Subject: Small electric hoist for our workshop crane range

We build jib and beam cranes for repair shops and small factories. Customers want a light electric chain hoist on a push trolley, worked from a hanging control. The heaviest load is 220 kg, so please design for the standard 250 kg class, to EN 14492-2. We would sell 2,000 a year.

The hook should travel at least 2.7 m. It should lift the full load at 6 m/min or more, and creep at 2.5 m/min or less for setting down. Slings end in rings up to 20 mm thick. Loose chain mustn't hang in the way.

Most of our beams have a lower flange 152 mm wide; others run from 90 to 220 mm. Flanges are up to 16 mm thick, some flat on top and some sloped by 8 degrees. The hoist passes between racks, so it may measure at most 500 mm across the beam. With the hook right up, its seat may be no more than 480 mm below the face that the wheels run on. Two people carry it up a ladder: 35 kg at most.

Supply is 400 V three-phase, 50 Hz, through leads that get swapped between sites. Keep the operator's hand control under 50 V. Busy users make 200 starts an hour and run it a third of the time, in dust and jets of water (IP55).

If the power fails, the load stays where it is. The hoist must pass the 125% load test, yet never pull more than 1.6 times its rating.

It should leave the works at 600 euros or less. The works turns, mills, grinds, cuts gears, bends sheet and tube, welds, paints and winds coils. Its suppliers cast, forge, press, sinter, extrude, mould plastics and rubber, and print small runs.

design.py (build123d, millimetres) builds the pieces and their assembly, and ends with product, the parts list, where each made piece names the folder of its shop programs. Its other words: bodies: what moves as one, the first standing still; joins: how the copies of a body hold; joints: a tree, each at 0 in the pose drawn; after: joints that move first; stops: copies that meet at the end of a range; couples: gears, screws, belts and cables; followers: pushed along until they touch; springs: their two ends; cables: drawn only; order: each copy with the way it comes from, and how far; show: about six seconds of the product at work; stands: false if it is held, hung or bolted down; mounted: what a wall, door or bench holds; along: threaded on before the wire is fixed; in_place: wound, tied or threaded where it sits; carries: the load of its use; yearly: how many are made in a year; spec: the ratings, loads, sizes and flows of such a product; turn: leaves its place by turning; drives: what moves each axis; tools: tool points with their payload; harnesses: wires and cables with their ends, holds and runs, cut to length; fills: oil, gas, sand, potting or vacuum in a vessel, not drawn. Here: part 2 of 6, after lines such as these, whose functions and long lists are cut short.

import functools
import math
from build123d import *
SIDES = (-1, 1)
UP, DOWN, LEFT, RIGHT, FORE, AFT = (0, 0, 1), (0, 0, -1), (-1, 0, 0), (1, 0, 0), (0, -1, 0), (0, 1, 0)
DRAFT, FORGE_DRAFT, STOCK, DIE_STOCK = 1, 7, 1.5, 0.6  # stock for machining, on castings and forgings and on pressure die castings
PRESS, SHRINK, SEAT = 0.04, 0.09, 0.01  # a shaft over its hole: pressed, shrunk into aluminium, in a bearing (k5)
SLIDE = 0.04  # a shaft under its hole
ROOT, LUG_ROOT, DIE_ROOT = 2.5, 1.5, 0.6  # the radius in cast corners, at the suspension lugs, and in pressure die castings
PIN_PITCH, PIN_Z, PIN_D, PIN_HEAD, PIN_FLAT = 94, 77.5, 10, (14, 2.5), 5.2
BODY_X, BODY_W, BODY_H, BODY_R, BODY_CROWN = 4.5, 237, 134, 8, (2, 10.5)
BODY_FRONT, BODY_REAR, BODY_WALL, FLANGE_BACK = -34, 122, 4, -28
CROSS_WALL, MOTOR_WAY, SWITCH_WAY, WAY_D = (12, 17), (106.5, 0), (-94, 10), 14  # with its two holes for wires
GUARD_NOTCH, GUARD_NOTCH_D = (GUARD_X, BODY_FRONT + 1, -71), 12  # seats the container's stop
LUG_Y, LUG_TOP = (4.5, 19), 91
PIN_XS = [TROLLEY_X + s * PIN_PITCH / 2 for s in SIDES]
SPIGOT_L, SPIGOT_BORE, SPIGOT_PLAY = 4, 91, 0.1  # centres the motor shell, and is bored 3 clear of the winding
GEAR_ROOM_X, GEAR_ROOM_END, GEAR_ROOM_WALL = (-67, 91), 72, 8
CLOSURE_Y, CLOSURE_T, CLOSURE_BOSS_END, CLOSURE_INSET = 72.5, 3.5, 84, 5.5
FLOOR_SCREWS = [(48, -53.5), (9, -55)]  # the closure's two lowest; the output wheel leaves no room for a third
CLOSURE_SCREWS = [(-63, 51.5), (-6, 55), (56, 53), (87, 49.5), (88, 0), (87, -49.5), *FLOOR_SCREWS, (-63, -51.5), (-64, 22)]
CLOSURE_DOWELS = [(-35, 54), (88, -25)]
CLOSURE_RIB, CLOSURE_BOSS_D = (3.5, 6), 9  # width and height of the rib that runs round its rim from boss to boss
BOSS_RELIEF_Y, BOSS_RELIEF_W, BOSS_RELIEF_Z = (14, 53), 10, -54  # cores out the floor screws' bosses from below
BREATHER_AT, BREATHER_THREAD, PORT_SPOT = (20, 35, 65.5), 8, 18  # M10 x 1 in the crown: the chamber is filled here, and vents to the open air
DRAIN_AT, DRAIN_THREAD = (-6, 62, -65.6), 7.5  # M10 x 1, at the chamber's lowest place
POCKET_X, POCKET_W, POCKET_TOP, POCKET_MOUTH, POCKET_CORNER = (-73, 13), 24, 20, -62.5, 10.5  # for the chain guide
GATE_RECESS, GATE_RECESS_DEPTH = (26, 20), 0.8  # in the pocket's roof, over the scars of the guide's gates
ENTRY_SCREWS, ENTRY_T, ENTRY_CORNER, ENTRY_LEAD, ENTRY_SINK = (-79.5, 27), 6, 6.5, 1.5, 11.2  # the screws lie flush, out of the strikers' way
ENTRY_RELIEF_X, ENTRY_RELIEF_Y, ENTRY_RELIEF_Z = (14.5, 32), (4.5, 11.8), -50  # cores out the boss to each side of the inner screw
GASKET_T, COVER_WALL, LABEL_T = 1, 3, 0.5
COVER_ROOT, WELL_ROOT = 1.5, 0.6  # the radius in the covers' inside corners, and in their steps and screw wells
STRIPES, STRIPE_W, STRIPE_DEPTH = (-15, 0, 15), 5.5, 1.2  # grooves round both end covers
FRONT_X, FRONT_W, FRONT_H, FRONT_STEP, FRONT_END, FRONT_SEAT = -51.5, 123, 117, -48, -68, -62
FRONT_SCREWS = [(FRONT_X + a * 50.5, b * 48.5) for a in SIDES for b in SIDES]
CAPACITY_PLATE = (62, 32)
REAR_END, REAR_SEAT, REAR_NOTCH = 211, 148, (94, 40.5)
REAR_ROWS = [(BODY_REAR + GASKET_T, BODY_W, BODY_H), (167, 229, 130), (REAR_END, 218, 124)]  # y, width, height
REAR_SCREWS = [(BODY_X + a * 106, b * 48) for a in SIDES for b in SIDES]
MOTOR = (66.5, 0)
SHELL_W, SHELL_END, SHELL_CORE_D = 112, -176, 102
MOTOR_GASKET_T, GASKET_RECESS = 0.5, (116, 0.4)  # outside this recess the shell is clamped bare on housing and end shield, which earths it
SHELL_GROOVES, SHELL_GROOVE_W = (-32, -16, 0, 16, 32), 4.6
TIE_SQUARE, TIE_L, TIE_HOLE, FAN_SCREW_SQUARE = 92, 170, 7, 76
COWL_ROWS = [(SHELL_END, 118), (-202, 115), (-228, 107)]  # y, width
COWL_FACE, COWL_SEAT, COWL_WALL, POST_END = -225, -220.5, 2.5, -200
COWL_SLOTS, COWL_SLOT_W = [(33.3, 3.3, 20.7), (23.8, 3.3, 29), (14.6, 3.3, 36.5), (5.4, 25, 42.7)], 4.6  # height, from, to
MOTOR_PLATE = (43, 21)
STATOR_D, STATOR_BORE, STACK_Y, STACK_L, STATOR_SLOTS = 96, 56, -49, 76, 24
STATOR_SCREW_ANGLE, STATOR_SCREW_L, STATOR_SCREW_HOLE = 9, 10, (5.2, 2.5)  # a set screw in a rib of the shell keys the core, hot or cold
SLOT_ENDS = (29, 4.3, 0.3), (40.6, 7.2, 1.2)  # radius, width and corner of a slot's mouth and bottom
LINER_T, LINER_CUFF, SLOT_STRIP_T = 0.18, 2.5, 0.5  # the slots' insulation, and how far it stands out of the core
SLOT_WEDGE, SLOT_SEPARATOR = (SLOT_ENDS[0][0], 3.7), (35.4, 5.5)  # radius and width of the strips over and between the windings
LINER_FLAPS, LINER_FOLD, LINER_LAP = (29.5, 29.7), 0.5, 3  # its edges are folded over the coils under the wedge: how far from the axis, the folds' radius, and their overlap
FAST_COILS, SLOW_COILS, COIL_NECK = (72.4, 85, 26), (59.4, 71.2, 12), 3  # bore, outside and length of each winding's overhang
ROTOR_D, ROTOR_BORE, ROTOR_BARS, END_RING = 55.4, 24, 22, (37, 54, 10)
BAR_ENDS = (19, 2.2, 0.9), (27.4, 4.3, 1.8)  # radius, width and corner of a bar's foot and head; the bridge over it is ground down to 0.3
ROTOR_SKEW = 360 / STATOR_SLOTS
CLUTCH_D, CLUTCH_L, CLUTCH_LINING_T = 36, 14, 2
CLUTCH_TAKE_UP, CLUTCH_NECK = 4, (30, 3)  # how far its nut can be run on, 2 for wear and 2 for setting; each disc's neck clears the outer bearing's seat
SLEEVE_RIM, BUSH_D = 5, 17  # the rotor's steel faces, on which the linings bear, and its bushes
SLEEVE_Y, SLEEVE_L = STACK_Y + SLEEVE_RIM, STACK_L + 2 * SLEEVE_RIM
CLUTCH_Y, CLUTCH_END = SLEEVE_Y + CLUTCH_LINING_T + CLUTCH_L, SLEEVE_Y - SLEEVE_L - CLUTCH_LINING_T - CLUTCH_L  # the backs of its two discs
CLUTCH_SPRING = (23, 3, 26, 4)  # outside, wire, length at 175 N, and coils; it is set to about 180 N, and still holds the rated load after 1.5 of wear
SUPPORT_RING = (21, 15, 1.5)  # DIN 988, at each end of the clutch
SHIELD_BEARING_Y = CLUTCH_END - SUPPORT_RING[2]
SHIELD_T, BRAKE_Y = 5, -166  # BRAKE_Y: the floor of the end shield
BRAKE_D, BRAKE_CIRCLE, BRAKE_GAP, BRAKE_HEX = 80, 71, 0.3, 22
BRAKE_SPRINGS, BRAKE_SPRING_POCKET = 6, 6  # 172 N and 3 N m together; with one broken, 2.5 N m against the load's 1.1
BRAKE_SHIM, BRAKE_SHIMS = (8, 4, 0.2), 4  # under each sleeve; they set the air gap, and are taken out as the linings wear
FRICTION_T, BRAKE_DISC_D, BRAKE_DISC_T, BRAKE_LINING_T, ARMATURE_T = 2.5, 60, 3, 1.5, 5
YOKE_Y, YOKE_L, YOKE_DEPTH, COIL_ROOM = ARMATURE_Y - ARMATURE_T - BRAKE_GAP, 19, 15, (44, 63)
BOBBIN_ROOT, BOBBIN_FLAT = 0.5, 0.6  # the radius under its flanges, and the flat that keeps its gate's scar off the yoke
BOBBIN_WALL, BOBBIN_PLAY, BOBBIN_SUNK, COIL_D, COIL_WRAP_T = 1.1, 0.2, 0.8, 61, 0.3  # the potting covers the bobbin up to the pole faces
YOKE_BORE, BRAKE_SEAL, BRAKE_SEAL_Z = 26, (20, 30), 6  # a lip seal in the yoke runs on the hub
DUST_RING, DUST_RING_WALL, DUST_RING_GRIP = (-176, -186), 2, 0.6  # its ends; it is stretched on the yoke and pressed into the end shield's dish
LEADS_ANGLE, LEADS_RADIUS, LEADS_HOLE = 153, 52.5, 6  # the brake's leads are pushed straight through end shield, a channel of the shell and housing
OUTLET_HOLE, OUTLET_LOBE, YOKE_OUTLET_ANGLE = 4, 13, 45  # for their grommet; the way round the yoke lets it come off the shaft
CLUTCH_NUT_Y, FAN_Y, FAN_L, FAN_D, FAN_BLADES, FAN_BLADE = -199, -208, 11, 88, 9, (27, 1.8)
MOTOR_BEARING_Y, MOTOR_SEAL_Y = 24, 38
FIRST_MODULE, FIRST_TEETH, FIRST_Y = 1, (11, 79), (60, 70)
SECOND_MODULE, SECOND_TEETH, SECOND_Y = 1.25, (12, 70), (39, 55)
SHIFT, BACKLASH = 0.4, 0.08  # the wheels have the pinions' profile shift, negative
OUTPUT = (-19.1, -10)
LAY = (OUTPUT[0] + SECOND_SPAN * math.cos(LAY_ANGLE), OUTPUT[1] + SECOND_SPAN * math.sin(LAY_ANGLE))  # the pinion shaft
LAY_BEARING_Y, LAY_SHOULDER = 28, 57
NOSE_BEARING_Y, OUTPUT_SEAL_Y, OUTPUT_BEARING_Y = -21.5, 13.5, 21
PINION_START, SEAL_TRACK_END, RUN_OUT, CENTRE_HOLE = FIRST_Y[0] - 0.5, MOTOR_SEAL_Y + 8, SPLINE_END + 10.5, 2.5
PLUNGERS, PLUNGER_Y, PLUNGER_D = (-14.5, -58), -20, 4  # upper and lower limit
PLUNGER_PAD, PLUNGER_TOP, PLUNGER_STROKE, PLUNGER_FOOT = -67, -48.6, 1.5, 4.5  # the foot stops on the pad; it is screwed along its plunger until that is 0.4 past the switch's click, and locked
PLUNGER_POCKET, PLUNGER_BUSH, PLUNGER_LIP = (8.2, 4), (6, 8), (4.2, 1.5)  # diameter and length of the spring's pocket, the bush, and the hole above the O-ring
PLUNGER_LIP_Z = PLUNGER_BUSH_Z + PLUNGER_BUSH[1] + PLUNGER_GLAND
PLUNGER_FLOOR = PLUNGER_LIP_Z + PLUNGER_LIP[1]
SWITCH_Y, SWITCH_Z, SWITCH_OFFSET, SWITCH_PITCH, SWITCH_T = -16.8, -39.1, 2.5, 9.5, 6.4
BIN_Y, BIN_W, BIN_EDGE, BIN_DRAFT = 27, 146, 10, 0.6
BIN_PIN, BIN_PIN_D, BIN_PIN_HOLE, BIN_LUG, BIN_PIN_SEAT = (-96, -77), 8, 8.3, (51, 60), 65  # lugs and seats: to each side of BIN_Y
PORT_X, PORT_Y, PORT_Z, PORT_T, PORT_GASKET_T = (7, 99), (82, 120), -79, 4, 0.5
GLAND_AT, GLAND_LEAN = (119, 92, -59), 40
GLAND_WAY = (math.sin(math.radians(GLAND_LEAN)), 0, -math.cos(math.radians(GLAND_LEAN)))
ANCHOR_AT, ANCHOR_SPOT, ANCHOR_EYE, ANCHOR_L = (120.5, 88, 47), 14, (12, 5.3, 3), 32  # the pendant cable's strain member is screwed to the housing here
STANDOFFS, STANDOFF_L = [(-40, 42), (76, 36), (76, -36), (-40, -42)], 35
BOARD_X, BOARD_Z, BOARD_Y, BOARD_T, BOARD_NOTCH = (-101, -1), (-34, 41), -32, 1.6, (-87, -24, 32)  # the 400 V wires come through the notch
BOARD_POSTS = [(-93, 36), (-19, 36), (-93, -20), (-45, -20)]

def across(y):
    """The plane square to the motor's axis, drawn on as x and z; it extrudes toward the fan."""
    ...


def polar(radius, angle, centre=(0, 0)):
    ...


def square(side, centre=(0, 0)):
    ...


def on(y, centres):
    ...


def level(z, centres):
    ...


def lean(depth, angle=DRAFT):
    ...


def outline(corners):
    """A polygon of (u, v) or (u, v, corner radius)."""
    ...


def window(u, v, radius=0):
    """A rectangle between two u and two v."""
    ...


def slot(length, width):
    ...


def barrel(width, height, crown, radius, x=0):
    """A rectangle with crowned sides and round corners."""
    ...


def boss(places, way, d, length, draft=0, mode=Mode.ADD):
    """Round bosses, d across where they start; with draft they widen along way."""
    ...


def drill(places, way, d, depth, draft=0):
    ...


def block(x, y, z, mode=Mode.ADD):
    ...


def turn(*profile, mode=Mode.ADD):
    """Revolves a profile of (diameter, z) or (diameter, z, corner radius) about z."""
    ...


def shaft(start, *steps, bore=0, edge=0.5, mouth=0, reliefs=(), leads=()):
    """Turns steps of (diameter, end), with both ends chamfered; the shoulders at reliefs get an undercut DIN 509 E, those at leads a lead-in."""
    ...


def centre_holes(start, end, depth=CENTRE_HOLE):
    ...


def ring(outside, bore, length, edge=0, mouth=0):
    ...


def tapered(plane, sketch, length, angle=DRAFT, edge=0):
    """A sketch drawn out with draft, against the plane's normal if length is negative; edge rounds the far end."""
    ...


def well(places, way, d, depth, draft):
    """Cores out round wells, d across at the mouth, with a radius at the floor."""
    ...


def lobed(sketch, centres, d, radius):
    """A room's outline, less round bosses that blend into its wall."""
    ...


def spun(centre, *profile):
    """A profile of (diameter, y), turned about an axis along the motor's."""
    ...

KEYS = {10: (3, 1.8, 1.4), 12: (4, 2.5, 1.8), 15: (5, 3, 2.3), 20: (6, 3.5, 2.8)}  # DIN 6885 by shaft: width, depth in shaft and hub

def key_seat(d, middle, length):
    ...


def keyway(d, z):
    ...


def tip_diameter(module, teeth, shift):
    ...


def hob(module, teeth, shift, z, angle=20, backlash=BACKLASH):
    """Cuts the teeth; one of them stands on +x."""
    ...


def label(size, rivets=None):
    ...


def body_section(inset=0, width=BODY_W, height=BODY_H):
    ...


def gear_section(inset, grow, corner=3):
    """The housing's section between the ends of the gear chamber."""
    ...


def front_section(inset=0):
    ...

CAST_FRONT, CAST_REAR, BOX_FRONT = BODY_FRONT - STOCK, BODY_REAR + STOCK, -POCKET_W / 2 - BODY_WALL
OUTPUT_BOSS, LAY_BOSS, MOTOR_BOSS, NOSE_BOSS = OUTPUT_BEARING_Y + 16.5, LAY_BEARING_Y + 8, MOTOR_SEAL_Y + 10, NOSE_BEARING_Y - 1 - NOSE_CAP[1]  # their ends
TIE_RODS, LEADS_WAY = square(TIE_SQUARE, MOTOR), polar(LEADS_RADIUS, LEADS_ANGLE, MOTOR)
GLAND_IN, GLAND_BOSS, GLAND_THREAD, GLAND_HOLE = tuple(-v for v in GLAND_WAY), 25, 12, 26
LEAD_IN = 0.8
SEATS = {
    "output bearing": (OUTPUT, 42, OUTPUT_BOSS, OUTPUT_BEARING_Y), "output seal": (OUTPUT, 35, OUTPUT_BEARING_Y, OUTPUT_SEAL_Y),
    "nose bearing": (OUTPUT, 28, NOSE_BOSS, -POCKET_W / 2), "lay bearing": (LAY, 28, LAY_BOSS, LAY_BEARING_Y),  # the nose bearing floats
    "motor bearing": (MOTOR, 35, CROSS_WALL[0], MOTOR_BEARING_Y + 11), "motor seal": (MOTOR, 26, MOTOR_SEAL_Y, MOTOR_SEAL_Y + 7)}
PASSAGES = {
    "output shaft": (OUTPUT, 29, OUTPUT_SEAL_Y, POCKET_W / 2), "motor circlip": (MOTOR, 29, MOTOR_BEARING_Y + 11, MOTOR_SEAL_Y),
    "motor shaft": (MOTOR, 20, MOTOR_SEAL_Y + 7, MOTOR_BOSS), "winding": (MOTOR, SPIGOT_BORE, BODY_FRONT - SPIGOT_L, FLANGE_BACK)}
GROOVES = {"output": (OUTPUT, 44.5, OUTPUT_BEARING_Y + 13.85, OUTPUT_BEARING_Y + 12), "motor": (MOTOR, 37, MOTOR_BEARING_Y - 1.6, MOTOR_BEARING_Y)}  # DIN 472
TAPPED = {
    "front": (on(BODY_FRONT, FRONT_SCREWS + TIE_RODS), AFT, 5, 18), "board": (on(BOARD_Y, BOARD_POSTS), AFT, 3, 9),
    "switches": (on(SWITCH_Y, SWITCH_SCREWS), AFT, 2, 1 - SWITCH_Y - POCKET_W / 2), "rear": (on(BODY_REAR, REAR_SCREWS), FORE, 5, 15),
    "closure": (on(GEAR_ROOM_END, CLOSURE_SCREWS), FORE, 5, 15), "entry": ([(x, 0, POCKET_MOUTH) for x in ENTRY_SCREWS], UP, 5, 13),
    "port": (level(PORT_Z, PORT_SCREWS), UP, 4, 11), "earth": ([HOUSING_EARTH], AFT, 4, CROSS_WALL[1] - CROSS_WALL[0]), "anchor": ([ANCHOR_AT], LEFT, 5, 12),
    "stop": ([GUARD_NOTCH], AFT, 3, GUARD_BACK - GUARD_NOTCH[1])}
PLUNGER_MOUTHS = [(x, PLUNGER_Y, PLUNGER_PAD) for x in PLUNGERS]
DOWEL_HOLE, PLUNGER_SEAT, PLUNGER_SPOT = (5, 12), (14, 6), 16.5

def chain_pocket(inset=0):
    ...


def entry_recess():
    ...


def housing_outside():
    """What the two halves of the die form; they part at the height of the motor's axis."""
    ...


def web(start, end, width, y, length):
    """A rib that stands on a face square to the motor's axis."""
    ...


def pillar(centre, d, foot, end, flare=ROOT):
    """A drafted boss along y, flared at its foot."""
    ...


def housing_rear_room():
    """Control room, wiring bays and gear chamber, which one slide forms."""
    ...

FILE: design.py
@functools.cache
def housing_front_room(prints=20):
    """Switch room and motor room, behind the front flange: one sand core, with a print through each opening."""
    floor, (left, right), top = CROSS_WALL[0], (POCKET_X[0] - 4.5, POCKET_X[1] + 4.5), POCKET_TOP + 4.5
    ends, foot = (ENTRY_SCREWS[0] - 9.5, ENTRY_SCREWS[1] + 10), POCKET_MOUTH + 17
    chain_box = outline([(ends[0], -70), (ends[1], -70), (ends[1], foot, 8), (right, foot, 4), (right, top, 8), (left, top, 8), (left, foot, 3), (ends[0], foot, 8)])
    with BuildPart() as part:
        add(tapered(across(FLANGE_BACK), body_section(BODY_WALL + 0.5), FLANGE_BACK - floor, edge=ROOT))
        fillet(part.edges().group_by(Axis.Y)[0], ROOT)
        add(tapered(across(FLANGE_BACK + ROOT), lobed(front_section(5.5), FRONT_SCREWS, 13, 3), FLANGE_BACK + ROOT - CAST_FRONT + prints))
        boss(on(CAST_FRONT - prints, [MOTOR]), AFT, SPIGOT_BORE - 2 * (STOCK + lean(prints)), FLANGE_BACK - CAST_FRONT + prints, DRAFT)
        add([web((x, z), (x + (x - BODY_X) / 10, 1.3 * z), 12, FLANGE_BACK - 1, -16.5) for x, z in FRONT_SCREWS + TIE_RODS], mode=Mode.SUBTRACT)  # their bosses lean on the wall
        add(tapered(across(floor), chain_box, floor - BOX_FRONT, edge=5), mode=Mode.SUBTRACT)
        add(web((PIN_XS[0], top - 4), (PIN_XS[0], BODY_H / 2), 5.5, floor, 24), mode=Mode.SUBTRACT)  # from the chain box to the lug
        add(web((PIN_XS[1], 48), (PIN_XS[1], BODY_H / 2), 5.5, floor, 24), mode=Mode.SUBTRACT)
        add(pillar(OUTPUT, 36, BOX_FRONT, NOSE_BOSS), mode=Mode.SUBTRACT)
        for x, z in BOARD_POSTS:
            add(pillar((x, z), 7, BOX_FRONT if left < x and z < top else floor, BOARD_Y - STOCK), mode=Mode.SUBTRACT)
        for x in PLUNGERS:
            add(web((x - SWITCH_OFFSET - 6, SWITCH_Z), (x - SWITCH_OFFSET + 6, SWITCH_Z), 9, BOX_FRONT + 1, BOX_FRONT - SWITCH_Y + 2), mode=Mode.SUBTRACT)
            add(tapered(across(BOX_FRONT + 1), window((x - 6.5, x + (11 if x == PLUNGERS[0] else 6.5)), (-70, PLUNGER_FLOOR + 1), 2), BOX_FRONT + 1 - FLANGE_BACK + 1), mode=Mode.SUBTRACT)
        boss(on(CROSS_WALL[1], [MOTOR_WAY, SWITCH_WAY]), FORE, WAY_D, CROSS_WALL[1] - floor, 8)
        add(spun(OUTPUT, (0, NOSE_BOSS), (25.5, NOSE_BOSS), (24, 0), (0, 0)))
        add(spun(MOTOR, (0, floor), (32.5, floor), (31, MOTOR_BEARING_Y + 9.5, 1.5), (23, MOTOR_BEARING_Y + 9.5), (22, MOTOR_SEAL_Y + 5.5, 1.5), (0, MOTOR_SEAL_Y + 5.5)))
    return part.part


def housing_lower_cores():
    """The chain guide's pocket, the way to the supply socket and the reliefs under three bosses, which the lower half of the die forms."""
    under = -70
    pocket = tapered(Plane.XY.offset(under), chain_pocket(1), POCKET_TOP - STOCK - under, edge=ROOT)
    reliefs = [tapered(Plane.XY.offset(under), window((x - BOSS_RELIEF_W / 2, x + BOSS_RELIEF_W / 2), BOSS_RELIEF_Y, 4.8), BOSS_RELIEF_Z - under, 8, 2) for x, _ in FLOOR_SCREWS]
    beside_screw = [tapered(Plane.XY.offset(under), window(ENTRY_RELIEF_X, [s * y for y in ENTRY_RELIEF_Y], 3), ENTRY_RELIEF_Z - under, 2 * DRAFT, 1.8) for s in SIDES]
    return pocket, tapered(Plane.XY.offset(PORT_Z - STOCK), port_opening(), 30, 2), *reliefs, *beside_screw


def housing_casting():
    with BuildPart() as part:
        add(housing_outside())
        add(housing_lower_cores(), mode=Mode.SUBTRACT)
        for room in (housing_rear_room(), housing_front_room()):
            add(room, mode=Mode.SUBTRACT)
    return part.part


def closure_seat():
    return gear_section(CLOSURE_INSET - 0.5, BODY_WALL + 6, 6.5)


def make_housing():
    """A gravity die casting, machined from the rear, the front and below."""
    wide, high, spigot = (-BODY_W, BODY_W), (-BODY_H, BODY_H), STATOR_D - SPIGOT_PLAY
    with BuildPart() as milled:
        add(spun(MOTOR, (0, -50), (0, BODY_FRONT - SPIGOT_L), (spigot - 2 * LEAD_IN, BODY_FRONT - SPIGOT_L), (spigot, BODY_FRONT - SPIGOT_L + LEAD_IN),
                 (spigot, BODY_FRONT), (2 * BODY_W, BODY_FRONT), (2 * BODY_W, -50)))
        block(wide, (BODY_REAR, CAST_REAR), high)
        extrude(across(GEAR_ROOM_END) * closure_seat(), amount=-STOCK)
        boss(on(BOARD_Y, BOARD_POSTS), FORE, 10, STOCK)
        block((PORT_X[0] - 1, PORT_X[1] + 1), (PORT_Y[0] - 1, PORT_Y[1] + 1), (PORT_Z - STOCK, PORT_Z))
        boss([GLAND_AT], GLAND_WAY, GLAND_BOSS + 2, 1)
        boss([ANCHOR_AT], RIGHT, ANCHOR_SPOT, 2)
        boss([DRAIN_AT], DOWN, PORT_SPOT, 2)
        boss([BREATHER_AT], UP, PORT_SPOT, 2)
        boss([GUARD_NOTCH], FORE, GUARD_NOTCH_D, 2)
        extrude(Plane.XY.offset(POCKET_TOP) * chain_pocket(), amount=POCKET_MOUTH - POCKET_TOP)
        extrude(Plane((OUTPUT[0], 0, POCKET_TOP)) * slot(*GATE_RECESS), amount=GATE_RECESS_DEPTH)
        extrude(Plane.XY.offset(POCKET_MOUTH) * entry_recess(), amount=-10)
        for x in PLUNGERS:  # seats of the limit switches and of their plungers' clips
            block((x - 15, x + 10), (SWITCH_Y - 2, SWITCH_Y), (SWITCH_Z - 6, SWITCH_Z + 6))
            extrude(across(BOX_FRONT) * Pos(x, PLUNGER_FLOOR + PLUNGER_SEAT[1] / 2) * slot(*PLUNGER_SEAT), amount=BOX_FRONT - BODY_FRONT)
            boss([(x, PLUNGER_Y, PLUNGER_PAD)], DOWN, PLUNGER_SPOT, 2)
    with BuildPart() as bores:
        for centre, d, start, end in [*SEATS.values(), *PASSAGES.values(), *GROOVES.values()]:
            boss(on(min(start, end), [centre]), AFT, d, abs(end - start))
        for centre, d, start, end in SEATS.values():
            boss(on(start, [centre]), AFT if end > start else FORE, d + 2 * LEAD_IN, 2 * LEAD_IN, -45)
    with BuildPart() as holes:
        boss(PLUNGER_MOUTHS, UP, *PLUNGER_POCKET)
        boss(PLUNGER_MOUTHS, UP, PLUNGER_BUSH[0], PLUNGER_LIP_Z - PLUNGER_PAD)
        boss(PLUNGER_MOUTHS, UP, PLUNGER_LIP[0], PLUNGER_FLOOR - PLUNGER_PAD)
        boss([(x, -LUG_Y[1], PIN_Z) for x in PIN_XS], AFT, PIN_D, 2 * LUG_Y[1])
        boss(on(BIN_Y - BIN_LUG[1], [BIN_PIN]), AFT, BIN_PIN_HOLE, 2 * BIN_LUG[1])
        boss(on(BODY_FRONT, [LEADS_WAY]), AFT, LEADS_HOLE, FLANGE_BACK - BODY_FRONT)
        boss(on(GEAR_ROOM_END, CLOSURE_DOWELS), FORE, *DOWEL_HOLE)
        boss([GLAND_AT], GLAND_IN, 16, GLAND_THREAD)  # M16 x 1.5
        boss([GLAND_AT], GLAND_IN, 14.5, GLAND_HOLE)
        boss([DRAIN_AT], UP, 10, DRAIN_THREAD)
        boss([BREATHER_AT], DOWN, 10, BREATHER_THREAD)
        for mouths, way, d, depth in TAPPED.values():
            boss(mouths, way, d, depth)
    with BuildPart() as part:
        add(housing_casting())
        add([milled.part, bores.part, holes.part], mode=Mode.SUBTRACT)
    return part.part


CLOSURE_BEARING, CLOSURE_THREAD = (28, 8.5), 9.5  # seat of bearing 6001, which floats 0.4 once the gasket is squeezed, and depth of the standoffs' holes


def closure_section():
    return gear_section(CLOSURE_INSET, BODY_WALL)


def closure_casting():
    face, back = CLOSURE_Y - DIE_STOCK, CLOSURE_Y + CLOSURE_T
    seat, floor = CLOSURE_BEARING[0] - 2 * DIE_STOCK, CLOSURE_Y + CLOSURE_BEARING[1]
    rim = sorted(CLOSURE_SCREWS + CLOSURE_DOWELS, key=lambda centre: math.atan2(*centre))
    with BuildPart() as cores:
        add(spun(LAY, (0, face), (seat, face), (seat - 0.8, floor - DIE_STOCK, 0.8), (22, floor - DIE_STOCK), (21.5, floor + 1, 0.8), (0, floor + 1)))
        boss(on(CLOSURE_BOSS_END, STANDOFFS), FORE, 3.8, 8, -3)
        boss(on(face, CLOSURE_SCREWS), AFT, 5.3, CLOSURE_BOSS_END - face, 1.5 * DRAFT)
    with BuildPart() as part:
        add(tapered(across(face), closure_section(), face - back, 2 * DRAFT, 0.5))
        for centre, d in ((LAY, 35), *[(post, 10) for post in STANDOFFS]):
            add(pillar(centre, d, back, CLOSURE_BOSS_END, 1.5))
        add([web(LAY, post, 3, back - 1, -4) for post in STANDOFFS])
        fillet(part.edges(Select.NEW), DIE_ROOT)
        boss(on(CLOSURE_BOSS_END, rim), FORE, CLOSURE_BOSS_D, CLOSURE_BOSS_END - back + 1, 1.5 * DRAFT)
        fillet(part.edges(Select.NEW), DIE_ROOT)
        add([web(start, end, CLOSURE_RIB[0], back - 1, -CLOSURE_RIB[1] - 1) for start, end in zip(rim, rim[1:] + rim[:1])])  # it keeps the gasket squeezed between the screws
        fillet(part.edges(Select.NEW), DIE_ROOT)
        add(cores.part, mode=Mode.SUBTRACT)
    return part.part


def make_gear_closure():
    """A die casting that shuts the gear chamber and carries the pinion shaft's outer bearing."""
    with BuildPart() as cuts:
        block((-BODY_W, BODY_W), (CLOSURE_Y - DIE_STOCK, CLOSURE_Y), (-BODY_H, BODY_H))
        boss(on(CLOSURE_Y, [LAY]), AFT, *CLOSURE_BEARING)
        boss(on(CLOSURE_Y, [LAY]), AFT, CLOSURE_BEARING[0] + 2 * LEAD_IN, 2 * LEAD_IN, -45)
        boss(on(CLOSURE_Y, CLOSURE_DOWELS), AFT, DOWEL_HOLE[0], CLOSURE_BOSS_END - CLOSURE_Y)
        boss(on(CLOSURE_BOSS_END, STANDOFFS), FORE, 5, CLOSURE_THREAD)
    with BuildPart() as part:
        add(closure_casting())
        add(cuts.part, mode=Mode.SUBTRACT)
    return part.part


def gasket(outer, inner, screws, thickness):
    with BuildPart() as part:
        with BuildSketch():
            add(outer)
            add(lobed(inner, screws, 12, 2), mode=Mode.SUBTRACT)
            with Locations(*screws):
                Circle(2.75, mode=Mode.SUBTRACT)
        extrude(amount=thickness)
    return part.part


def make_gear_gasket():
    return gasket(closure_section(), gear_section(GEAR_ROOM_WALL + 0.5, 0), CLOSURE_SCREWS + CLOSURE_DOWELS, CLOSURE_Y - GEAR_ROOM_END)


def make_front_gasket():
    return gasket(front_section(0.3), front_section(5), FRONT_SCREWS, GASKET_T)


def make_rear_gasket():
    return gasket(body_section(0.2), body_section(5), REAR_SCREWS, GASKET_T)


def stripes(x, rows):
    """The three grooves round a cover, whose plan is given by rows of (y, half width) from its foot to its end."""
    way = math.copysign(1, rows[-1][0] - rows[0][0])

    def plan(inset):
        side = [(half - inset, y, 0) for y, half in rows[:-1]] + [(rows[-1][1] - inset, rows[-1][0] - way * inset, 3.5 - inset)]
        return outline([(x + u, y, r) for u, y, r in side] + [(x - u, y, r) for u, y, r in reversed(side)])

    half, floor = STRIPE_W / 2 + 1, STRIPE_W / 2 - STRIPE_DEPTH
    with BuildPart() as groove:
        block((x - BODY_W, x + BODY_W), (rows[0][0], rows[-1][0] + 3 * way), (-half, half))
        loft([Plane.XY.offset(z) * plan(inset) for z, inset in ((-half, -1), (-floor, STRIPE_DEPTH), (floor, STRIPE_DEPTH), (half, -1))], ruled=True, mode=Mode.SUBTRACT)
    return Part([groove.solid().moved(Pos(0, 0, z)) for z in STRIPES])


def front_body(inset):
    foot, end = BODY_FRONT - GASKET_T, FRONT_END + inset
    step = FRONT_STEP + inset
    with BuildPart() as part:
        loft([across(foot) * front_section(inset), across(step) * front_section(inset + 0.4)])
        loft([across(step) * front_section(inset + 1.4), across(end) * front_section(inset + 2)])
        fillet(part.faces().filter_by(Axis.Y).sort_by(Axis.Y)[1].inner_wires().edges(), WELL_ROOT)
        fillet(part.edges().group_by(Axis.Y)[0], max(2.5 - inset, 1))
    return part.part


def corner_bosses(screws, foot, length):
    """The screws' bosses, which fill a cover's corners."""
    corners = [window((x - 6.2 * a, x + 20 * a), (z - 6.8 * b, z + 20 * b), 6.5) for (x, z), (a, b) in zip(screws, square(2))]
    return [tapered(across(foot), corner, length, -DRAFT) for corner in corners]


def make_front_cover():
    foot, roof = BODY_FRONT - GASKET_T, FRONT_END + COVER_WALL
    with BuildPart() as room:
        loft([across(foot) * front_section(COVER_WALL + 0.4), across(roof) * front_section(COVER_WALL + 2)])
        add(corner_bosses(FRONT_SCREWS, foot + 1, foot - FRONT_END), mode=Mode.SUBTRACT)
        fillet(room.edges(Select.NEW).filter_by_position(Axis.Y, roof + 1, foot - 1), COVER_ROOT + 0.5)
        fillet(room.edges().group_by(Axis.Y)[0], COVER_ROOT)
    with BuildPart() as part:
        add(front_body(0))
        add(room.part, mode=Mode.SUBTRACT)
        well(on(FRONT_END, FRONT_SCREWS), AFT, 10.5, FRONT_SEAT - FRONT_END, 2)
        drill(on(FRONT_SEAT, FRONT_SCREWS), AFT, 5.5, COVER_WALL)
        well([(x + 0.8 * a, foot, z) for (x, z), (a, _) in zip(FRONT_SCREWS, square(2))], FORE, 10.2, foot - FRONT_SEAT - COVER_WALL, 1.5 * DRAFT)
        add(stripes(FRONT_X, [(y, FRONT_W / 2 - inset) for y, inset in ((foot + 1, 0), (FRONT_STEP + 2, 0.4), (FRONT_STEP + 1, 1.4), (FRONT_END, 2))]), mode=Mode.SUBTRACT)
        w, h = (size / 2 + 0.3 for size in CAPACITY_PLATE)
        extrude(across(FRONT_END + STRIPE_DEPTH) * window((FRONT_X - w, FRONT_X + w), (-h, h), 1), amount=2 * STRIPE_DEPTH, mode=Mode.SUBTRACT)
    return part.part


def rear_body(inset):
    seat, (x, z) = REAR_SEAT - inset, (size - inset for size in REAR_NOTCH)
    notches = Sketch([window((BODY_X + a * x, BODY_X + a * (x + 50)), (b * z, b * (z + 50)), 6 + inset).face() for a, b in square(2)])
    with BuildPart() as part:
        loft([across(min(y, REAR_END - inset)) * body_section(inset, w, h) for y, w, h in REAR_ROWS])
        fillet(part.edges().group_by(Axis.Y)[-1], max(4 - inset, COVER_ROOT + 0.5))
        add(tapered(across(REAR_END + 1), notches, REAR_END + 1 - seat, edge=WELL_ROOT + inset), mode=Mode.SUBTRACT)
        fillet(part.edges(Select.NEW), COVER_ROOT if inset else 2)
    return part.part


def make_rear_cover():
    foot, floor = BODY_REAR + GASKET_T, REAR_SEAT - COVER_WALL
    with BuildPart() as room:
        add(rear_body(COVER_WALL))
        add(corner_bosses(REAR_SCREWS, foot - 1, foot - REAR_SEAT), mode=Mode.SUBTRACT)
        fillet(room.edges(Select.NEW).filter_by_position(Axis.Y, foot + 1, REAR_SEAT), WELL_ROOT)
    with BuildPart() as part:
        add(rear_body(0))
        add(room.part, mode=Mode.SUBTRACT)
        drill(on(REAR_SEAT, REAR_SCREWS), FORE, 5.5, COVER_WALL)
        well([(x + 1.5 * a, foot, z + b) for (x, z), (a, b) in zip(REAR_SCREWS, square(2))], AFT, 11.5, floor - foot, DRAFT)
        add(stripes(BODY_X, [(BODY_REAR, BODY_W / 2), *[(y, w / 2) for y, w, _ in REAR_ROWS[1:]]]), mode=Mode.SUBTRACT)
    return part.part


def make_capacity_plate():
    return label(CAPACITY_PLATE)


# ---------------------------------------------------------------- Motor, clutch and brake; z runs toward the fan


SHELL_L, SHELL_DIMPLES, DIMPLE_D = BODY_FRONT - SHELL_END, [(-SHELL_W / 2, s * 45, 57.5) for s in SIDES], 6
STATOR_SCREW_WAY, SHELL_SCREW_Z = (*polar(1, STATOR_SCREW_ANGLE), 0), BODY_FRONT - STACK_Y + STACK_L / 2
DRILL_POINT, SET_SCREW_TIP = 31, 3.8  # the screw's tip seats in the cone that the drill leaves
STATOR_SCREW_TIP = polar(STATOR_D / 2 - STATOR_SCREW_HOLE[1] - lean((STATOR_SCREW_HOLE[0] - SET_SCREW_TIP) / 2, DRILL_POINT), STATOR_SCREW_ANGLE)


def shell_section(bore):
    with BuildSketch() as flat:
        add(barrel(SHELL_W, SHELL_W + 3, (1, 2), 9))
        for offset in SHELL_GROOVES:
            floor = math.sqrt((SHELL_CORE_D / 2) ** 2 - max(abs(offset) - SHELL_GROOVE_W / 2, 0) ** 2)
            with PolarLocations(0, 4):
                add(window((floor, SHELL_W), (offset - SHELL_GROOVE_W / 2, offset + SHELL_GROOVE_W / 2), 1.5), mode=Mode.SUBTRACT)
        Circle(bore / 2, mode=Mode.SUBTRACT)
        with PolarLocations(LEADS_RADIUS - LEADS_HOLE, 1, LEADS_ANGLE):
            SlotCenterToCenter(2 * LEADS_HOLE, LEADS_HOLE, mode=Mode.SUBTRACT)
        with Locations(*square(TIE_SQUARE)):
            Circle(TIE_HOLE / 2, mode=Mode.SUBTRACT)
    return flat.sketch


def make_motor_shell():
    """An extrusion, bored for the stator; the fan's air runs along its grooves."""
    with BuildPart() as part:
        extrude(shell_section(STATOR_D), amount=SHELL_L)
        for z, way in ((0, UP), (SHELL_L, DOWN)):
            drill([(0, 0, z)], way, *GASKET_RECESS)
            drill([(0, 0, z)], way, STATOR_D + 2 * LEAD_IN, 2 * LEAD_IN, 45)
        drill([(*STATOR_SCREW_TIP, SHELL_SCREW_Z)], STATOR_SCREW_WAY, 5, SHELL_W / 2)
        with Locations(*[Plane(place, z_dir=RIGHT) for place in SHELL_DIMPLES]):
            Cone(DIMPLE_D, 0, DIMPLE_D, mode=Mode.SUBTRACT)
    return part.part


def make_motor_gasket():
    """In the recess at each end of the shell, where it is squeezed by a fifth."""
    with BuildPart() as part:
        with BuildSketch():
            add(shell_section(STATOR_D))
            Circle(GASKET_RECESS[0] / 2 - MOTOR_GASKET_T, mode=Mode.INTERSECT)
        extrude(amount=MOTOR_GASKET_T)
    return part.part


def brake_screws(centre=(0, 0)):
    return [polar(BRAKE_CIRCLE / 2, angle, centre) for angle in (90, 210, 330)]


def brake_springs(centre=(0, 0)):
    return [polar(BRAKE_CIRCLE / 2, k * 360 / BRAKE_SPRINGS, centre) for k in range(BRAKE_SPRINGS)]


SHIELD_FLOOR, SHIELD_POST, SHIELD_THREADS = SHELL_END - BRAKE_Y, SHELL_END - POST_END, (14, 11)
SHIELD_SEAT, SHIELD_SEAT_L = SHELL_END - SHIELD_BEARING_Y - CLUTCH_NECK[1], 12 + CLUTCH_NECK[1]  # the bearing slides along it as the clutch is set
SHIELD_OUTLET, SHIELD_WALL, SHIELD_DISH = (*polar(LEADS_RADIUS, LEADS_ANGLE), SHIELD_T), 4, 88  # for the coil's leads


def end_shield_casting():
    floor, seat, face, spigot, shoulder = SHIELD_FLOOR, SHIELD_SEAT, -DIE_STOCK, STATOR_D + 2 * DIE_STOCK, SHIELD_SEAT + SHIELD_SEAT_L - DIE_STOCK
    with BuildSketch() as ears:
        with PolarLocations(58, 4, 45):
            SlotOverall(25, 13)
        with Locations(SHIELD_OUTLET[:2]):
            Circle(OUTLET_LOBE / 2)
    with BuildPart() as part:
        turn((28.4, floor), (SHIELD_DISH - 1, floor, 1), (SHIELD_DISH, SHIELD_T, 1), (SHELL_CORE_D - 1, SHIELD_T, 1), (SHELL_CORE_D - 0.5, face), (spigot + 0.2, face, DIE_ROOT), (spigot, -3.5),
             (94, -5.5), (93, floor - SHIELD_WALL, 3), (44, floor - SHIELD_WALL, 1.5), (43, seat, 1), (35 - 2 * DIE_STOCK, seat), (34 - 2 * DIE_STOCK, shoulder, 0.8), (29, shoulder))
        add(tapered(Plane.XY.offset(face), ears.sketch, SHIELD_T - face, 2 * DRAFT))
        boss(level(SHIELD_POST, square(FAN_SCREW_SQUARE)), DOWN, 10, SHIELD_POST - SHIELD_T, 1.5)
        fillet(part.edges(Select.LAST).filter_by(GeomType.CIRCLE).group_by(Axis.Z)[0], DIE_ROOT)
        boss(level(floor - SHIELD_THREADS[1], brake_screws()), UP, 9, 8, 2)
        fillet(part.edges(Select.NEW), DIE_ROOT)
        drill(level(face, square(TIE_SQUARE)), UP, 5.5, SHIELD_T - face, -2)
        drill(level(SHIELD_POST, square(FAN_SCREW_SQUARE)), DOWN, 3.9, 12, 2.5)
        drill(level(face, square(FAN_SCREW_SQUARE)), UP, 5.5, 8, 3)
    return part.part


def make_end_shield():
    """z = 0 is the end of the shell; the dish holds bearing 6202 and the brake."""
    spigot = STATOR_D - 1.5 * SLIDE
    with BuildPart() as part:
        add(end_shield_casting())
        turn((spigot, 0), (2 * SHELL_W, 0), (2 * SHELL_W, -5), (spigot - 1.2, -5), (spigot, -3.5), mode=Mode.SUBTRACT)
        drill([(0, 0, SHIELD_SEAT)], UP, 35, SHIELD_SEAT_L)
        drill([(0, 0, SHIELD_SEAT)], UP, 35 + 2 * LEAD_IN, 2 * LEAD_IN, 45)
        drill(level(SHIELD_POST, square(FAN_SCREW_SQUARE)), DOWN, 5, SHIELD_THREADS[0])
        drill(level(SHIELD_FLOOR, brake_screws()), DOWN, 4, SHIELD_THREADS[1])
        drill([SHIELD_OUTLET], DOWN, OUTLET_HOLE, SHIELD_T)
    return part.part


def cowl_section(width):
    return barrel(width, width, (2.5, 2.5), width / 2 - 44.5)


def cowl_room(wall):
    with BuildPart() as part:
        loft([Plane.XY.offset(SHELL_END - max(y, COWL_FACE + wall)) * barrel(w - 2 * wall, w + 1 - 2 * wall, (2.5, 2.5), 10 - wall) for y, w in COWL_ROWS])
        fillet(part.edges().group_by(Axis.Z)[-1], COVER_ROOT)
    return part.part


def make_fan_cover():
    face, seat, foot = (SHELL_END - y for y in (COWL_FACE, COWL_SEAT, POST_END))
    rim, front = SHELL_END - COWL_ROWS[-1][0], COWL_ROWS[-1][1]
    screws = square(FAN_SCREW_SQUARE)
    with BuildPart() as part:
        loft([Plane.XY.offset(SHELL_END - y) * barrel(w, w + 1, (2.5, 2.5), 10) for y, w in COWL_ROWS])
        fillet(part.edges().group_by(Axis.Z)[-1], 2.5)
        loft([Plane.XY.offset(rim) * cowl_section(front - 8), Plane.XY.offset(face) * cowl_section(front - 11)], mode=Mode.SUBTRACT)
        fillet(part.edges().filter_by_position(Axis.Z, face - 0.01, face + 0.01), COVER_ROOT)
        add(cowl_room(COWL_WALL), mode=Mode.SUBTRACT)
        boss(level(seat - COWL_WALL, screws), UP, 15, face - seat + 0.5, 2)
        fillet(part.edges(Select.NEW), COVER_ROOT)
        boss(level(foot, screws), UP, 9.5, seat - foot, DRAFT)
        fillet(part.edges(Select.NEW), COVER_ROOT)
        well(level(face, screws), DOWN, 11, face - seat, 2)
        drill(level(seat, screws), DOWN, 5.5, seat - foot, -0.6)
        with BuildSketch(Plane.XY.offset(face)):
            for height, start, end in COWL_SLOTS:
                with GridLocations(start + end, 2 * height, 2, 2):
                    SlotOverall(end - start, COWL_SLOT_W)
        extrude(amount=-COWL_WALL, mode=Mode.SUBTRACT)
        with BuildSketch(Plane.XY.offset(face)):
            RectangleRounded(*(size + 1 for size in MOTOR_PLATE), 1.5)
        extrude(amount=-LABEL_T, mode=Mode.SUBTRACT)
    return part.part


def make_motor_plate():
    return label(MOTOR_PLATE)


def slot_width(radius):
    (mouth, narrow, _), (bottom, wide, _) = SLOT_ENDS
    return narrow + (wide - narrow) * (radius - mouth) / (bottom - mouth)


def stator_slot(flap=None, liner=0):
    """One slot on +x; or its part up to one of the liner's flaps, or the room inside the liner."""
    ends = ((flap, slot_width(flap), LINER_FOLD), SLOT_ENDS[1]) if flap else SLOT_ENDS
    with BuildSketch() as flat:
        add(outline([(radius, s * width / 2, corner) for s in SIDES for radius, width, corner in ends[::s]]))
        if liner:
            offset(amount=-liner)
    return flat.sketch

def stator_stack(stock=0):
    with BuildPart() as part:
        with BuildSketch():
            Circle((STATOR_D + SHRINK) / 2 + stock)
            Circle(STATOR_BORE / 2, mode=Mode.SUBTRACT)
            with PolarLocations(0, STATOR_SLOTS):
                add(stator_slot(), mode=Mode.SUBTRACT)
            with PolarLocations(STATOR_BORE / 2, STATOR_SLOTS):
                Rectangle(4, 1.8, mode=Mode.SUBTRACT)
        extrude(amount=STACK_L)
    return part.part


def make_stator_core():
    d, depth = STATOR_SCREW_HOLE
    with BuildPart() as hole:
        turn((0, 1), (d, 1), (d, -depth), (0, -depth - lean(d / 2, DRILL_POINT)))
    with BuildPart() as part:
        add(stator_stack())
        with Locations(Plane((0, 0, STACK_L / 2), z_dir=STATOR_SCREW_WAY).offset(STATOR_D / 2)):
            add(hole.part, mode=Mode.SUBTRACT)
    return part.part


def make_slot_liner():
    """A folded strip of aramid paper, class F; its flaps stand open while the coils go in, and then close round them."""
    with BuildPart() as part:
        with BuildSketch(Plane.XY.offset(-LINER_CUFF)):
            for s, flap in zip(SIDES, LINER_FLAPS):
                add((stator_slot(flap) - stator_slot(flap, LINER_T)) & window((0, STATOR_D), (0, s * STATOR_D)))
                add(window((flap, flap + LINER_T), (0, -s * LINER_LAP / 2)))
        extrude(amount=STACK_L + 2 * LINER_CUFF)
    return part.part


def slot_strip(width):
    """It lies along x, pointed so that it can be pushed into the slot."""
    with BuildPart() as part:
        block((-LINER_CUFF, STACK_L + LINER_CUFF), (-width / 2, width / 2), (0, SLOT_STRIP_T))
        chamfer(part.edges().filter_by(Axis.Z).group_by(Axis.X)[0], 1)
    return part.part


def make_slot_separator():
    return slot_strip(SLOT_SEPARATOR[1])


def make_slot_wedge():
    return slot_strip(SLOT_WEDGE[1])


def winding(layer, bore, outside, overhang):
    """One layer in the slots, between two distances from the axis, with its overhangs."""
    with BuildPart() as part:
        with BuildSketch(Plane.XY.offset(-COIL_NECK)):
            with PolarLocations(0, STATOR_SLOTS):
                add(stator_slot(LINER_FLAPS[1], LINER_T) & window(layer, (-STATOR_D, STATOR_D)))
        extrude(amount=STACK_L + 2 * COIL_NECK)
        for near, far in ((-COIL_NECK, -overhang), (STACK_L + COIL_NECK, STACK_L + overhang)):
            turn((bore, near), (outside, near), (outside, far, 2), (bore, far, 2))
    return part.part


def make_fast_winding():
    """Two poles in star, at the bottom of the slots: 0.4 kW at 2,740 rpm."""
    return winding((SLOT_SEPARATOR[0] + SLOT_STRIP_T, STATOR_D), *FAST_COILS)


def make_slow_winding():
    """Eight poles in star, next to the air gap: 0.1 kW at 680 rpm."""
    return winding((0, SLOT_SEPARATOR[0]), *SLOW_COILS)


def rotor_slots():
    section = outline([(radius, s * width / 2, corner) for s in SIDES for radius, width, corner in BAR_ENDS[::s]])
    one = Solid.extrude_linear_with_rotation(section.face(), (0, 0, 0), (0, 0, STACK_L), ROTOR_SKEW)
    return [one.rotate(Axis.Z, k * 360 / ROTOR_BARS) for k in range(ROTOR_BARS)]


def make_rotor_core(outside=ROTOR_D, bore=ROTOR_BORE):
    with BuildPart() as part:
        shaft(0, (outside, STACK_L), bore=bore, edge=0)
        add(rotor_slots(), mode=Mode.SUBTRACT)
    return part.part


def end_rings():
    bore, outside, length = END_RING
    with BuildPart() as part:
        for near, far in ((0, -length), (STACK_L, STACK_L + length)):
            turn((bore, near), (outside, near), (outside - 2 * lean(length), far, 1), (bore + 2 * lean(length, 3), far, 1))
    return part.part


def make_rotor_cage():
    with BuildPart() as part:
        add(end_rings())
        add(rotor_slots())
    return part.part


def make_rotor_sleeve():
    """Carries the rotor on two bushes, so that it can turn on the shaft when the clutch slips."""
    with BuildPart() as part:
        shaft(0, (CLUTCH_D, SLEEVE_RIM), (ROTOR_BORE + PRESS, SLEEVE_L), bore=BUSH_D, mouth=0.4)
    return part.part


def make_rotor_ring():
    return ring(CLUTCH_D, ROTOR_BORE, SLEEVE_RIM, 0.5, 0.3)


def make_clutch_disc():
    """The lining is bonded to z = 0."""
    with BuildPart() as part:
        shaft(0, (CLUTCH_D, CLUTCH_L - CLUTCH_NECK[1]), (CLUTCH_NECK[0], CLUTCH_L), bore=15, mouth=0.4)
        keyway(15, (0, CLUTCH_L))
    return part.part


def make_clutch_lining():
    return ring(33, 21, CLUTCH_LINING_T)


CLUTCH_KEYS = (SLEEVE_Y + CLUTCH_TAKE_UP + 5, CLUTCH_END + CLUTCH_TAKE_UP + 5)  # they stay clear of rotor, spring and support ring as the linings wear and are taken up
BRAKE_KEY, FAN_KEY = BRAKE_Y - 8, FAN_Y - FAN_L / 2
MOTOR_KEY_SEATS = [*[(15, y, 10) for y in CLUTCH_KEYS], (12, BRAKE_KEY, 14), (10, FAN_KEY, 8)]  # shaft, middle, length
MOTOR_COLLAR, CLUTCH_THREAD_END = (CLUTCH_Y + CLUTCH_SPRING[2] + SUPPORT_RING[2], MOTOR_BEARING_Y), CLUTCH_NUT_Y + CLUTCH_TAKE_UP


def make_motor_shaft():
    """z is the hoist's y. The nut on its M12 x 1 presses the clutch against its spring, through the brake hub and the outer bearing."""
    groove, fan, journal, end, neck = MOTOR_BEARING_Y + 11, FAN_Y - FAN_L, SHIELD_BEARING_Y - 10, FIRST_Y[1] + 1, 9.2
    with BuildPart() as part:
        shaft(fan - 2.5, (10 - SLIDE, fan - 1.1), (9.6, fan), (10 - SLIDE, FAN_Y), (12, CLUTCH_THREAD_END), (10.4, CLUTCH_THREAD_END + 2.2),
              (12 - SLIDE, journal), (15 - SLIDE, MOTOR_COLLAR[0]), (20, MOTOR_COLLAR[1]), (15 + SEAT, groove), (14.3, groove + 1.1),
              (15, PINION_START), (tip_diameter(FIRST_MODULE, FIRST_TEETH[0], SHIFT), end), edge=0.4, reliefs=MOTOR_COLLAR, leads=(FAN_Y,))
        turn((15, SEAL_TRACK_END), (neck, SEAL_TRACK_END + 4, 3), (neck, PINION_START, 1), (15, PINION_START), mode=Mode.SUBTRACT)  # the hob runs out here, and the seal is led on
        centre_holes(fan - 2.5, end)
        hob(FIRST_MODULE, FIRST_TEETH[0], SHIFT, (PINION_START - 1, end))
        for seat in MOTOR_KEY_SEATS:
            key_seat(*seat)
    return part.part


HUB_Y, HUB_D, HUB_HEX_L, HUB_CORNERS = SHIELD_BEARING_Y - 11, BRAKE_SEAL[0], 11, 24.5
HUB_RECESS = (16.5, CLUTCH_TAKE_UP)  # passes over the end of the shaft's journal as the clutch is taken up


def make_brake_hub():
    with BuildPart() as part:
        shaft(0, (HUB_D, HUB_Y - BRAKE_Y), (HUB_CORNERS, HUB_Y - BRAKE_Y + HUB_HEX_L), (HUB_D, HUB_Y - CLUTCH_NUT_Y), bore=12, mouth=0.4, reliefs=(HUB_Y - BRAKE_Y + HUB_HEX_L,))
        drill([(0, 0, 0)], UP, *HUB_RECESS)
        hexagon(BRAKE_HEX, (0, HUB_Y - CLUTCH_NUT_Y), Mode.INTERSECT)
        keyway(12, (0, HUB_Y - CLUTCH_NUT_Y))
    return part.part


def make_friction_plate():
    with BuildPart() as part:
        shaft(0, (BRAKE_D, FRICTION_T), bore=32, edge=0)
        drill(level(0, brake_screws()), UP, 4.3, FRICTION_T)
    return part.part


def make_brake_disc():
    with BuildPart() as part:
        with BuildSketch():
            Circle(BRAKE_DISC_D / 2)
            RegularPolygon(BRAKE_HEX / 2 + 0.1, 6, major_radius=False, mode=Mode.SUBTRACT)
        extrude(amount=BRAKE_DISC_T)
    return part.part


def make_brake_lining():
    return ring(BRAKE_DISC_D, 40, BRAKE_LINING_T)


def make_brake_armature():
    with BuildPart() as part:
        with BuildSketch():
            Circle(BRAKE_D / 2)
            Circle(12.75, mode=Mode.SUBTRACT)
            with PolarLocations(BRAKE_CIRCLE / 2 + 4, 3, 90):
                SlotCenterToCenter(8, 7.2, mode=Mode.SUBTRACT)  # the sleeves take its torque
        extrude(amount=ARMATURE_T)
    return part.part


def make_brake_sleeve():
    """With the shims under it, it sets the air gap."""
    return ring(7, 4.3, BRAKE_Y - FRICTION_T - BRAKE_SHIMS * BRAKE_SHIM[2] - YOKE_Y)


YOKE_OUTLET = (*polar(sum(COIL_ROOM) / 4, YOKE_OUTLET_ANGLE), YOKE_DEPTH)  # for the leads


def make_brake_yoke():
    pole, rim = COIL_ROOM
    with BuildPart() as part:
        shaft(0, (BRAKE_D, YOKE_L), bore=YOKE_BORE, mouth=0.5)
        drill([(0, 0, YOKE_L)], DOWN, BRAKE_SEAL[1], YOKE_L - BRAKE_SEAL_Z)
        drill([(0, 0, YOKE_L)], DOWN, BRAKE_SEAL[1] + 2 * LEAD_IN, 2 * LEAD_IN, 45)
        drill(level(0, brake_springs()), UP, BRAKE_SPRING_POCKET, YOKE_DEPTH)
        turn((pole, 0), (rim, 0), (rim, YOKE_DEPTH), (pole, YOKE_DEPTH), mode=Mode.SUBTRACT)
        drill(level(0, brake_screws()), UP, 4.3, YOKE_L)
        drill([YOKE_OUTLET], UP, LEADS_HOLE, YOKE_L - YOKE_DEPTH)
    return part.part


BOBBIN_BORE, BOBBIN_D = COIL_ROOM[0] + BOBBIN_PLAY, COIL_ROOM[1] - BOBBIN_PLAY
COIL_BORE, COIL_Z = BOBBIN_BORE + 2 * BOBBIN_WALL, (BOBBIN_SUNK + BOBBIN_WALL, YOKE_DEPTH - BOBBIN_WALL)


def bobbin_spool():
    (near, far), thinner = COIL_Z, lean((BOBBIN_D - COIL_BORE) / 2, 1.5 * DRAFT)
    with BuildPart() as part:
        turn((BOBBIN_BORE + 2 * lean(YOKE_DEPTH, 0.6), BOBBIN_SUNK), (BOBBIN_D, BOBBIN_SUNK), (BOBBIN_D, near - thinner), (COIL_BORE, near, BOBBIN_ROOT),
             (COIL_BORE, far, BOBBIN_ROOT), (BOBBIN_D, far + thinner), (BOBBIN_D, YOKE_DEPTH), (BOBBIN_BORE, YOKE_DEPTH))
        block((-BOBBIN_D, BOBBIN_D), (-BOBBIN_D, BOBBIN_FLAT - BOBBIN_D / 2), (0, YOKE_L), Mode.SUBTRACT)
    return part.part


def make_coil_bobbin():
    """z = 0 is the yoke's pole face; a spout takes the leads through the yoke's back."""
    spout = YOKE_L - YOKE_DEPTH
    with BuildPart() as part:
        add(bobbin_spool())
        boss([YOKE_OUTLET], UP, LEADS_HOLE - BOBBIN_PLAY, spout, -DRAFT)
        drill([(*YOKE_OUTLET[:2], YOKE_L)], DOWN, LEADS_HOLE - 2 * BOBBIN_WALL, spout + BOBBIN_WALL, DRAFT)
    return part.part


def make_brake_coil():
    return ring(COIL_D, COIL_BORE, COIL_Z[1] - COIL_Z[0], mouth=BOBBIN_ROOT)


def make_coil_wrap():
    """Glass cloth tape, class F, in two layers."""
    return ring(COIL_D + 2 * COIL_WRAP_T, COIL_D, COIL_Z[1] - COIL_Z[0])


def make_brake_dust_ring():
    """z = 0 is the end shield's rim. It shuts the brake in, and is pulled back to gauge the air gap."""
    start, end = (SHELL_END - SHIELD_T - y for y in DUST_RING)
    bore, plug, wall = BRAKE_D - DUST_RING_GRIP, SHIELD_DISH + DUST_RING_GRIP, DUST_RING_WALL
    with BuildPart() as part:
        turn((BRAKE_D + 3, start), (plug - 2, start), (plug, start + 2), (plug - 0.4, 0), (plug + wall, 0), (plug + wall, wall, 0.8), (bore + 2 * wall, wall, 1), (bore + 2 * wall - 0.4, end, 0.8),
             (bore, end), (bore, 0), (BRAKE_D + 2, -1))
    return part.part


def make_fan():
    width, _, depth = KEYS[10]
    with BuildPart() as part:
        turn((10.1, 0), (FAN_D, 0), (FAN_D, 2), (17.4, 2, 1), (17, FAN_L), (10.1 + 2 * lean(FAN_L, 0.6), FAN_L))
        with BuildSketch(Plane.XY.offset(2)):
            with PolarLocations(FAN_D / 2 - 15, FAN_BLADES):
                Rectangle(*FAN_BLADE)
        blades = extrude(amount=FAN_L - 2, taper=DRAFT)
        fillet([e for e in part.edges().filter_by_position(Axis.Z, 1.9, 2.1) if blades.distance_to(e @ 0.5) < 1e-4], FAN_BLADE[1] / 2)
        add(tapered(Plane.XY, window((0, 5 + depth), (-width / 2, width / 2)), FAN_L, -0.6), mode=Mode.SUBTRACT)
    return part.part


# ---------------------------------------------------------------- Gears; z is the hoist's y

FIRST_KEY, SECOND_KEY = (LAY_SHOULDER + CLOSURE_Y) / 2, SECOND_Y[1] - 11
# Tip diameter, faces of the rim, its inner diameter and the recess beside it; the hub's diameter and ends
FIRST_WHEEL = (tip_diameter(FIRST_MODULE, FIRST_TEETH[1], -SHIFT), FIRST_Y, 68, 2.5, 24, (LAY_SHOULDER, CLOSURE_Y))
OUTPUT_WHEEL = (tip_diameter(SECOND_MODULE, SECOND_TEETH[1], -SHIFT), SECOND_Y, 74, 4, 33, (OUTPUT_BEARING_Y + 12, SECOND_Y[1]))
FIRST_LAND, OUTPUT_LAND, LAND_H = 17, 27, 0.8  # each hub bears on the inner ring of its bearing


def gear_forging(tip, faces, rim, recess, hub, ends):
    """Hub and web stay as forged."""
    def side(face, end, way):
        floor = face - way * recess
        return [(0, end + way * STOCK), (hub - 2 * lean(end + way * STOCK - floor, FORGE_DRAFT), end + way * STOCK, 1.5), (hub, floor, 3),
                (rim - 2 * recess, floor, 3), (rim + 2 * STOCK, face + way * STOCK, 2), (tip + 2 * STOCK, face + way * STOCK, 1.5)]

    parting = (tip + 2 * STOCK + lean(faces[1] - faces[0] + 2 * STOCK, FORGE_DRAFT), sum(faces) / 2)
    with BuildPart() as part:
        turn(*side(faces[0], ends[0], -1), parting, *reversed(side(faces[1], ends[1], 1)))
    return part.part
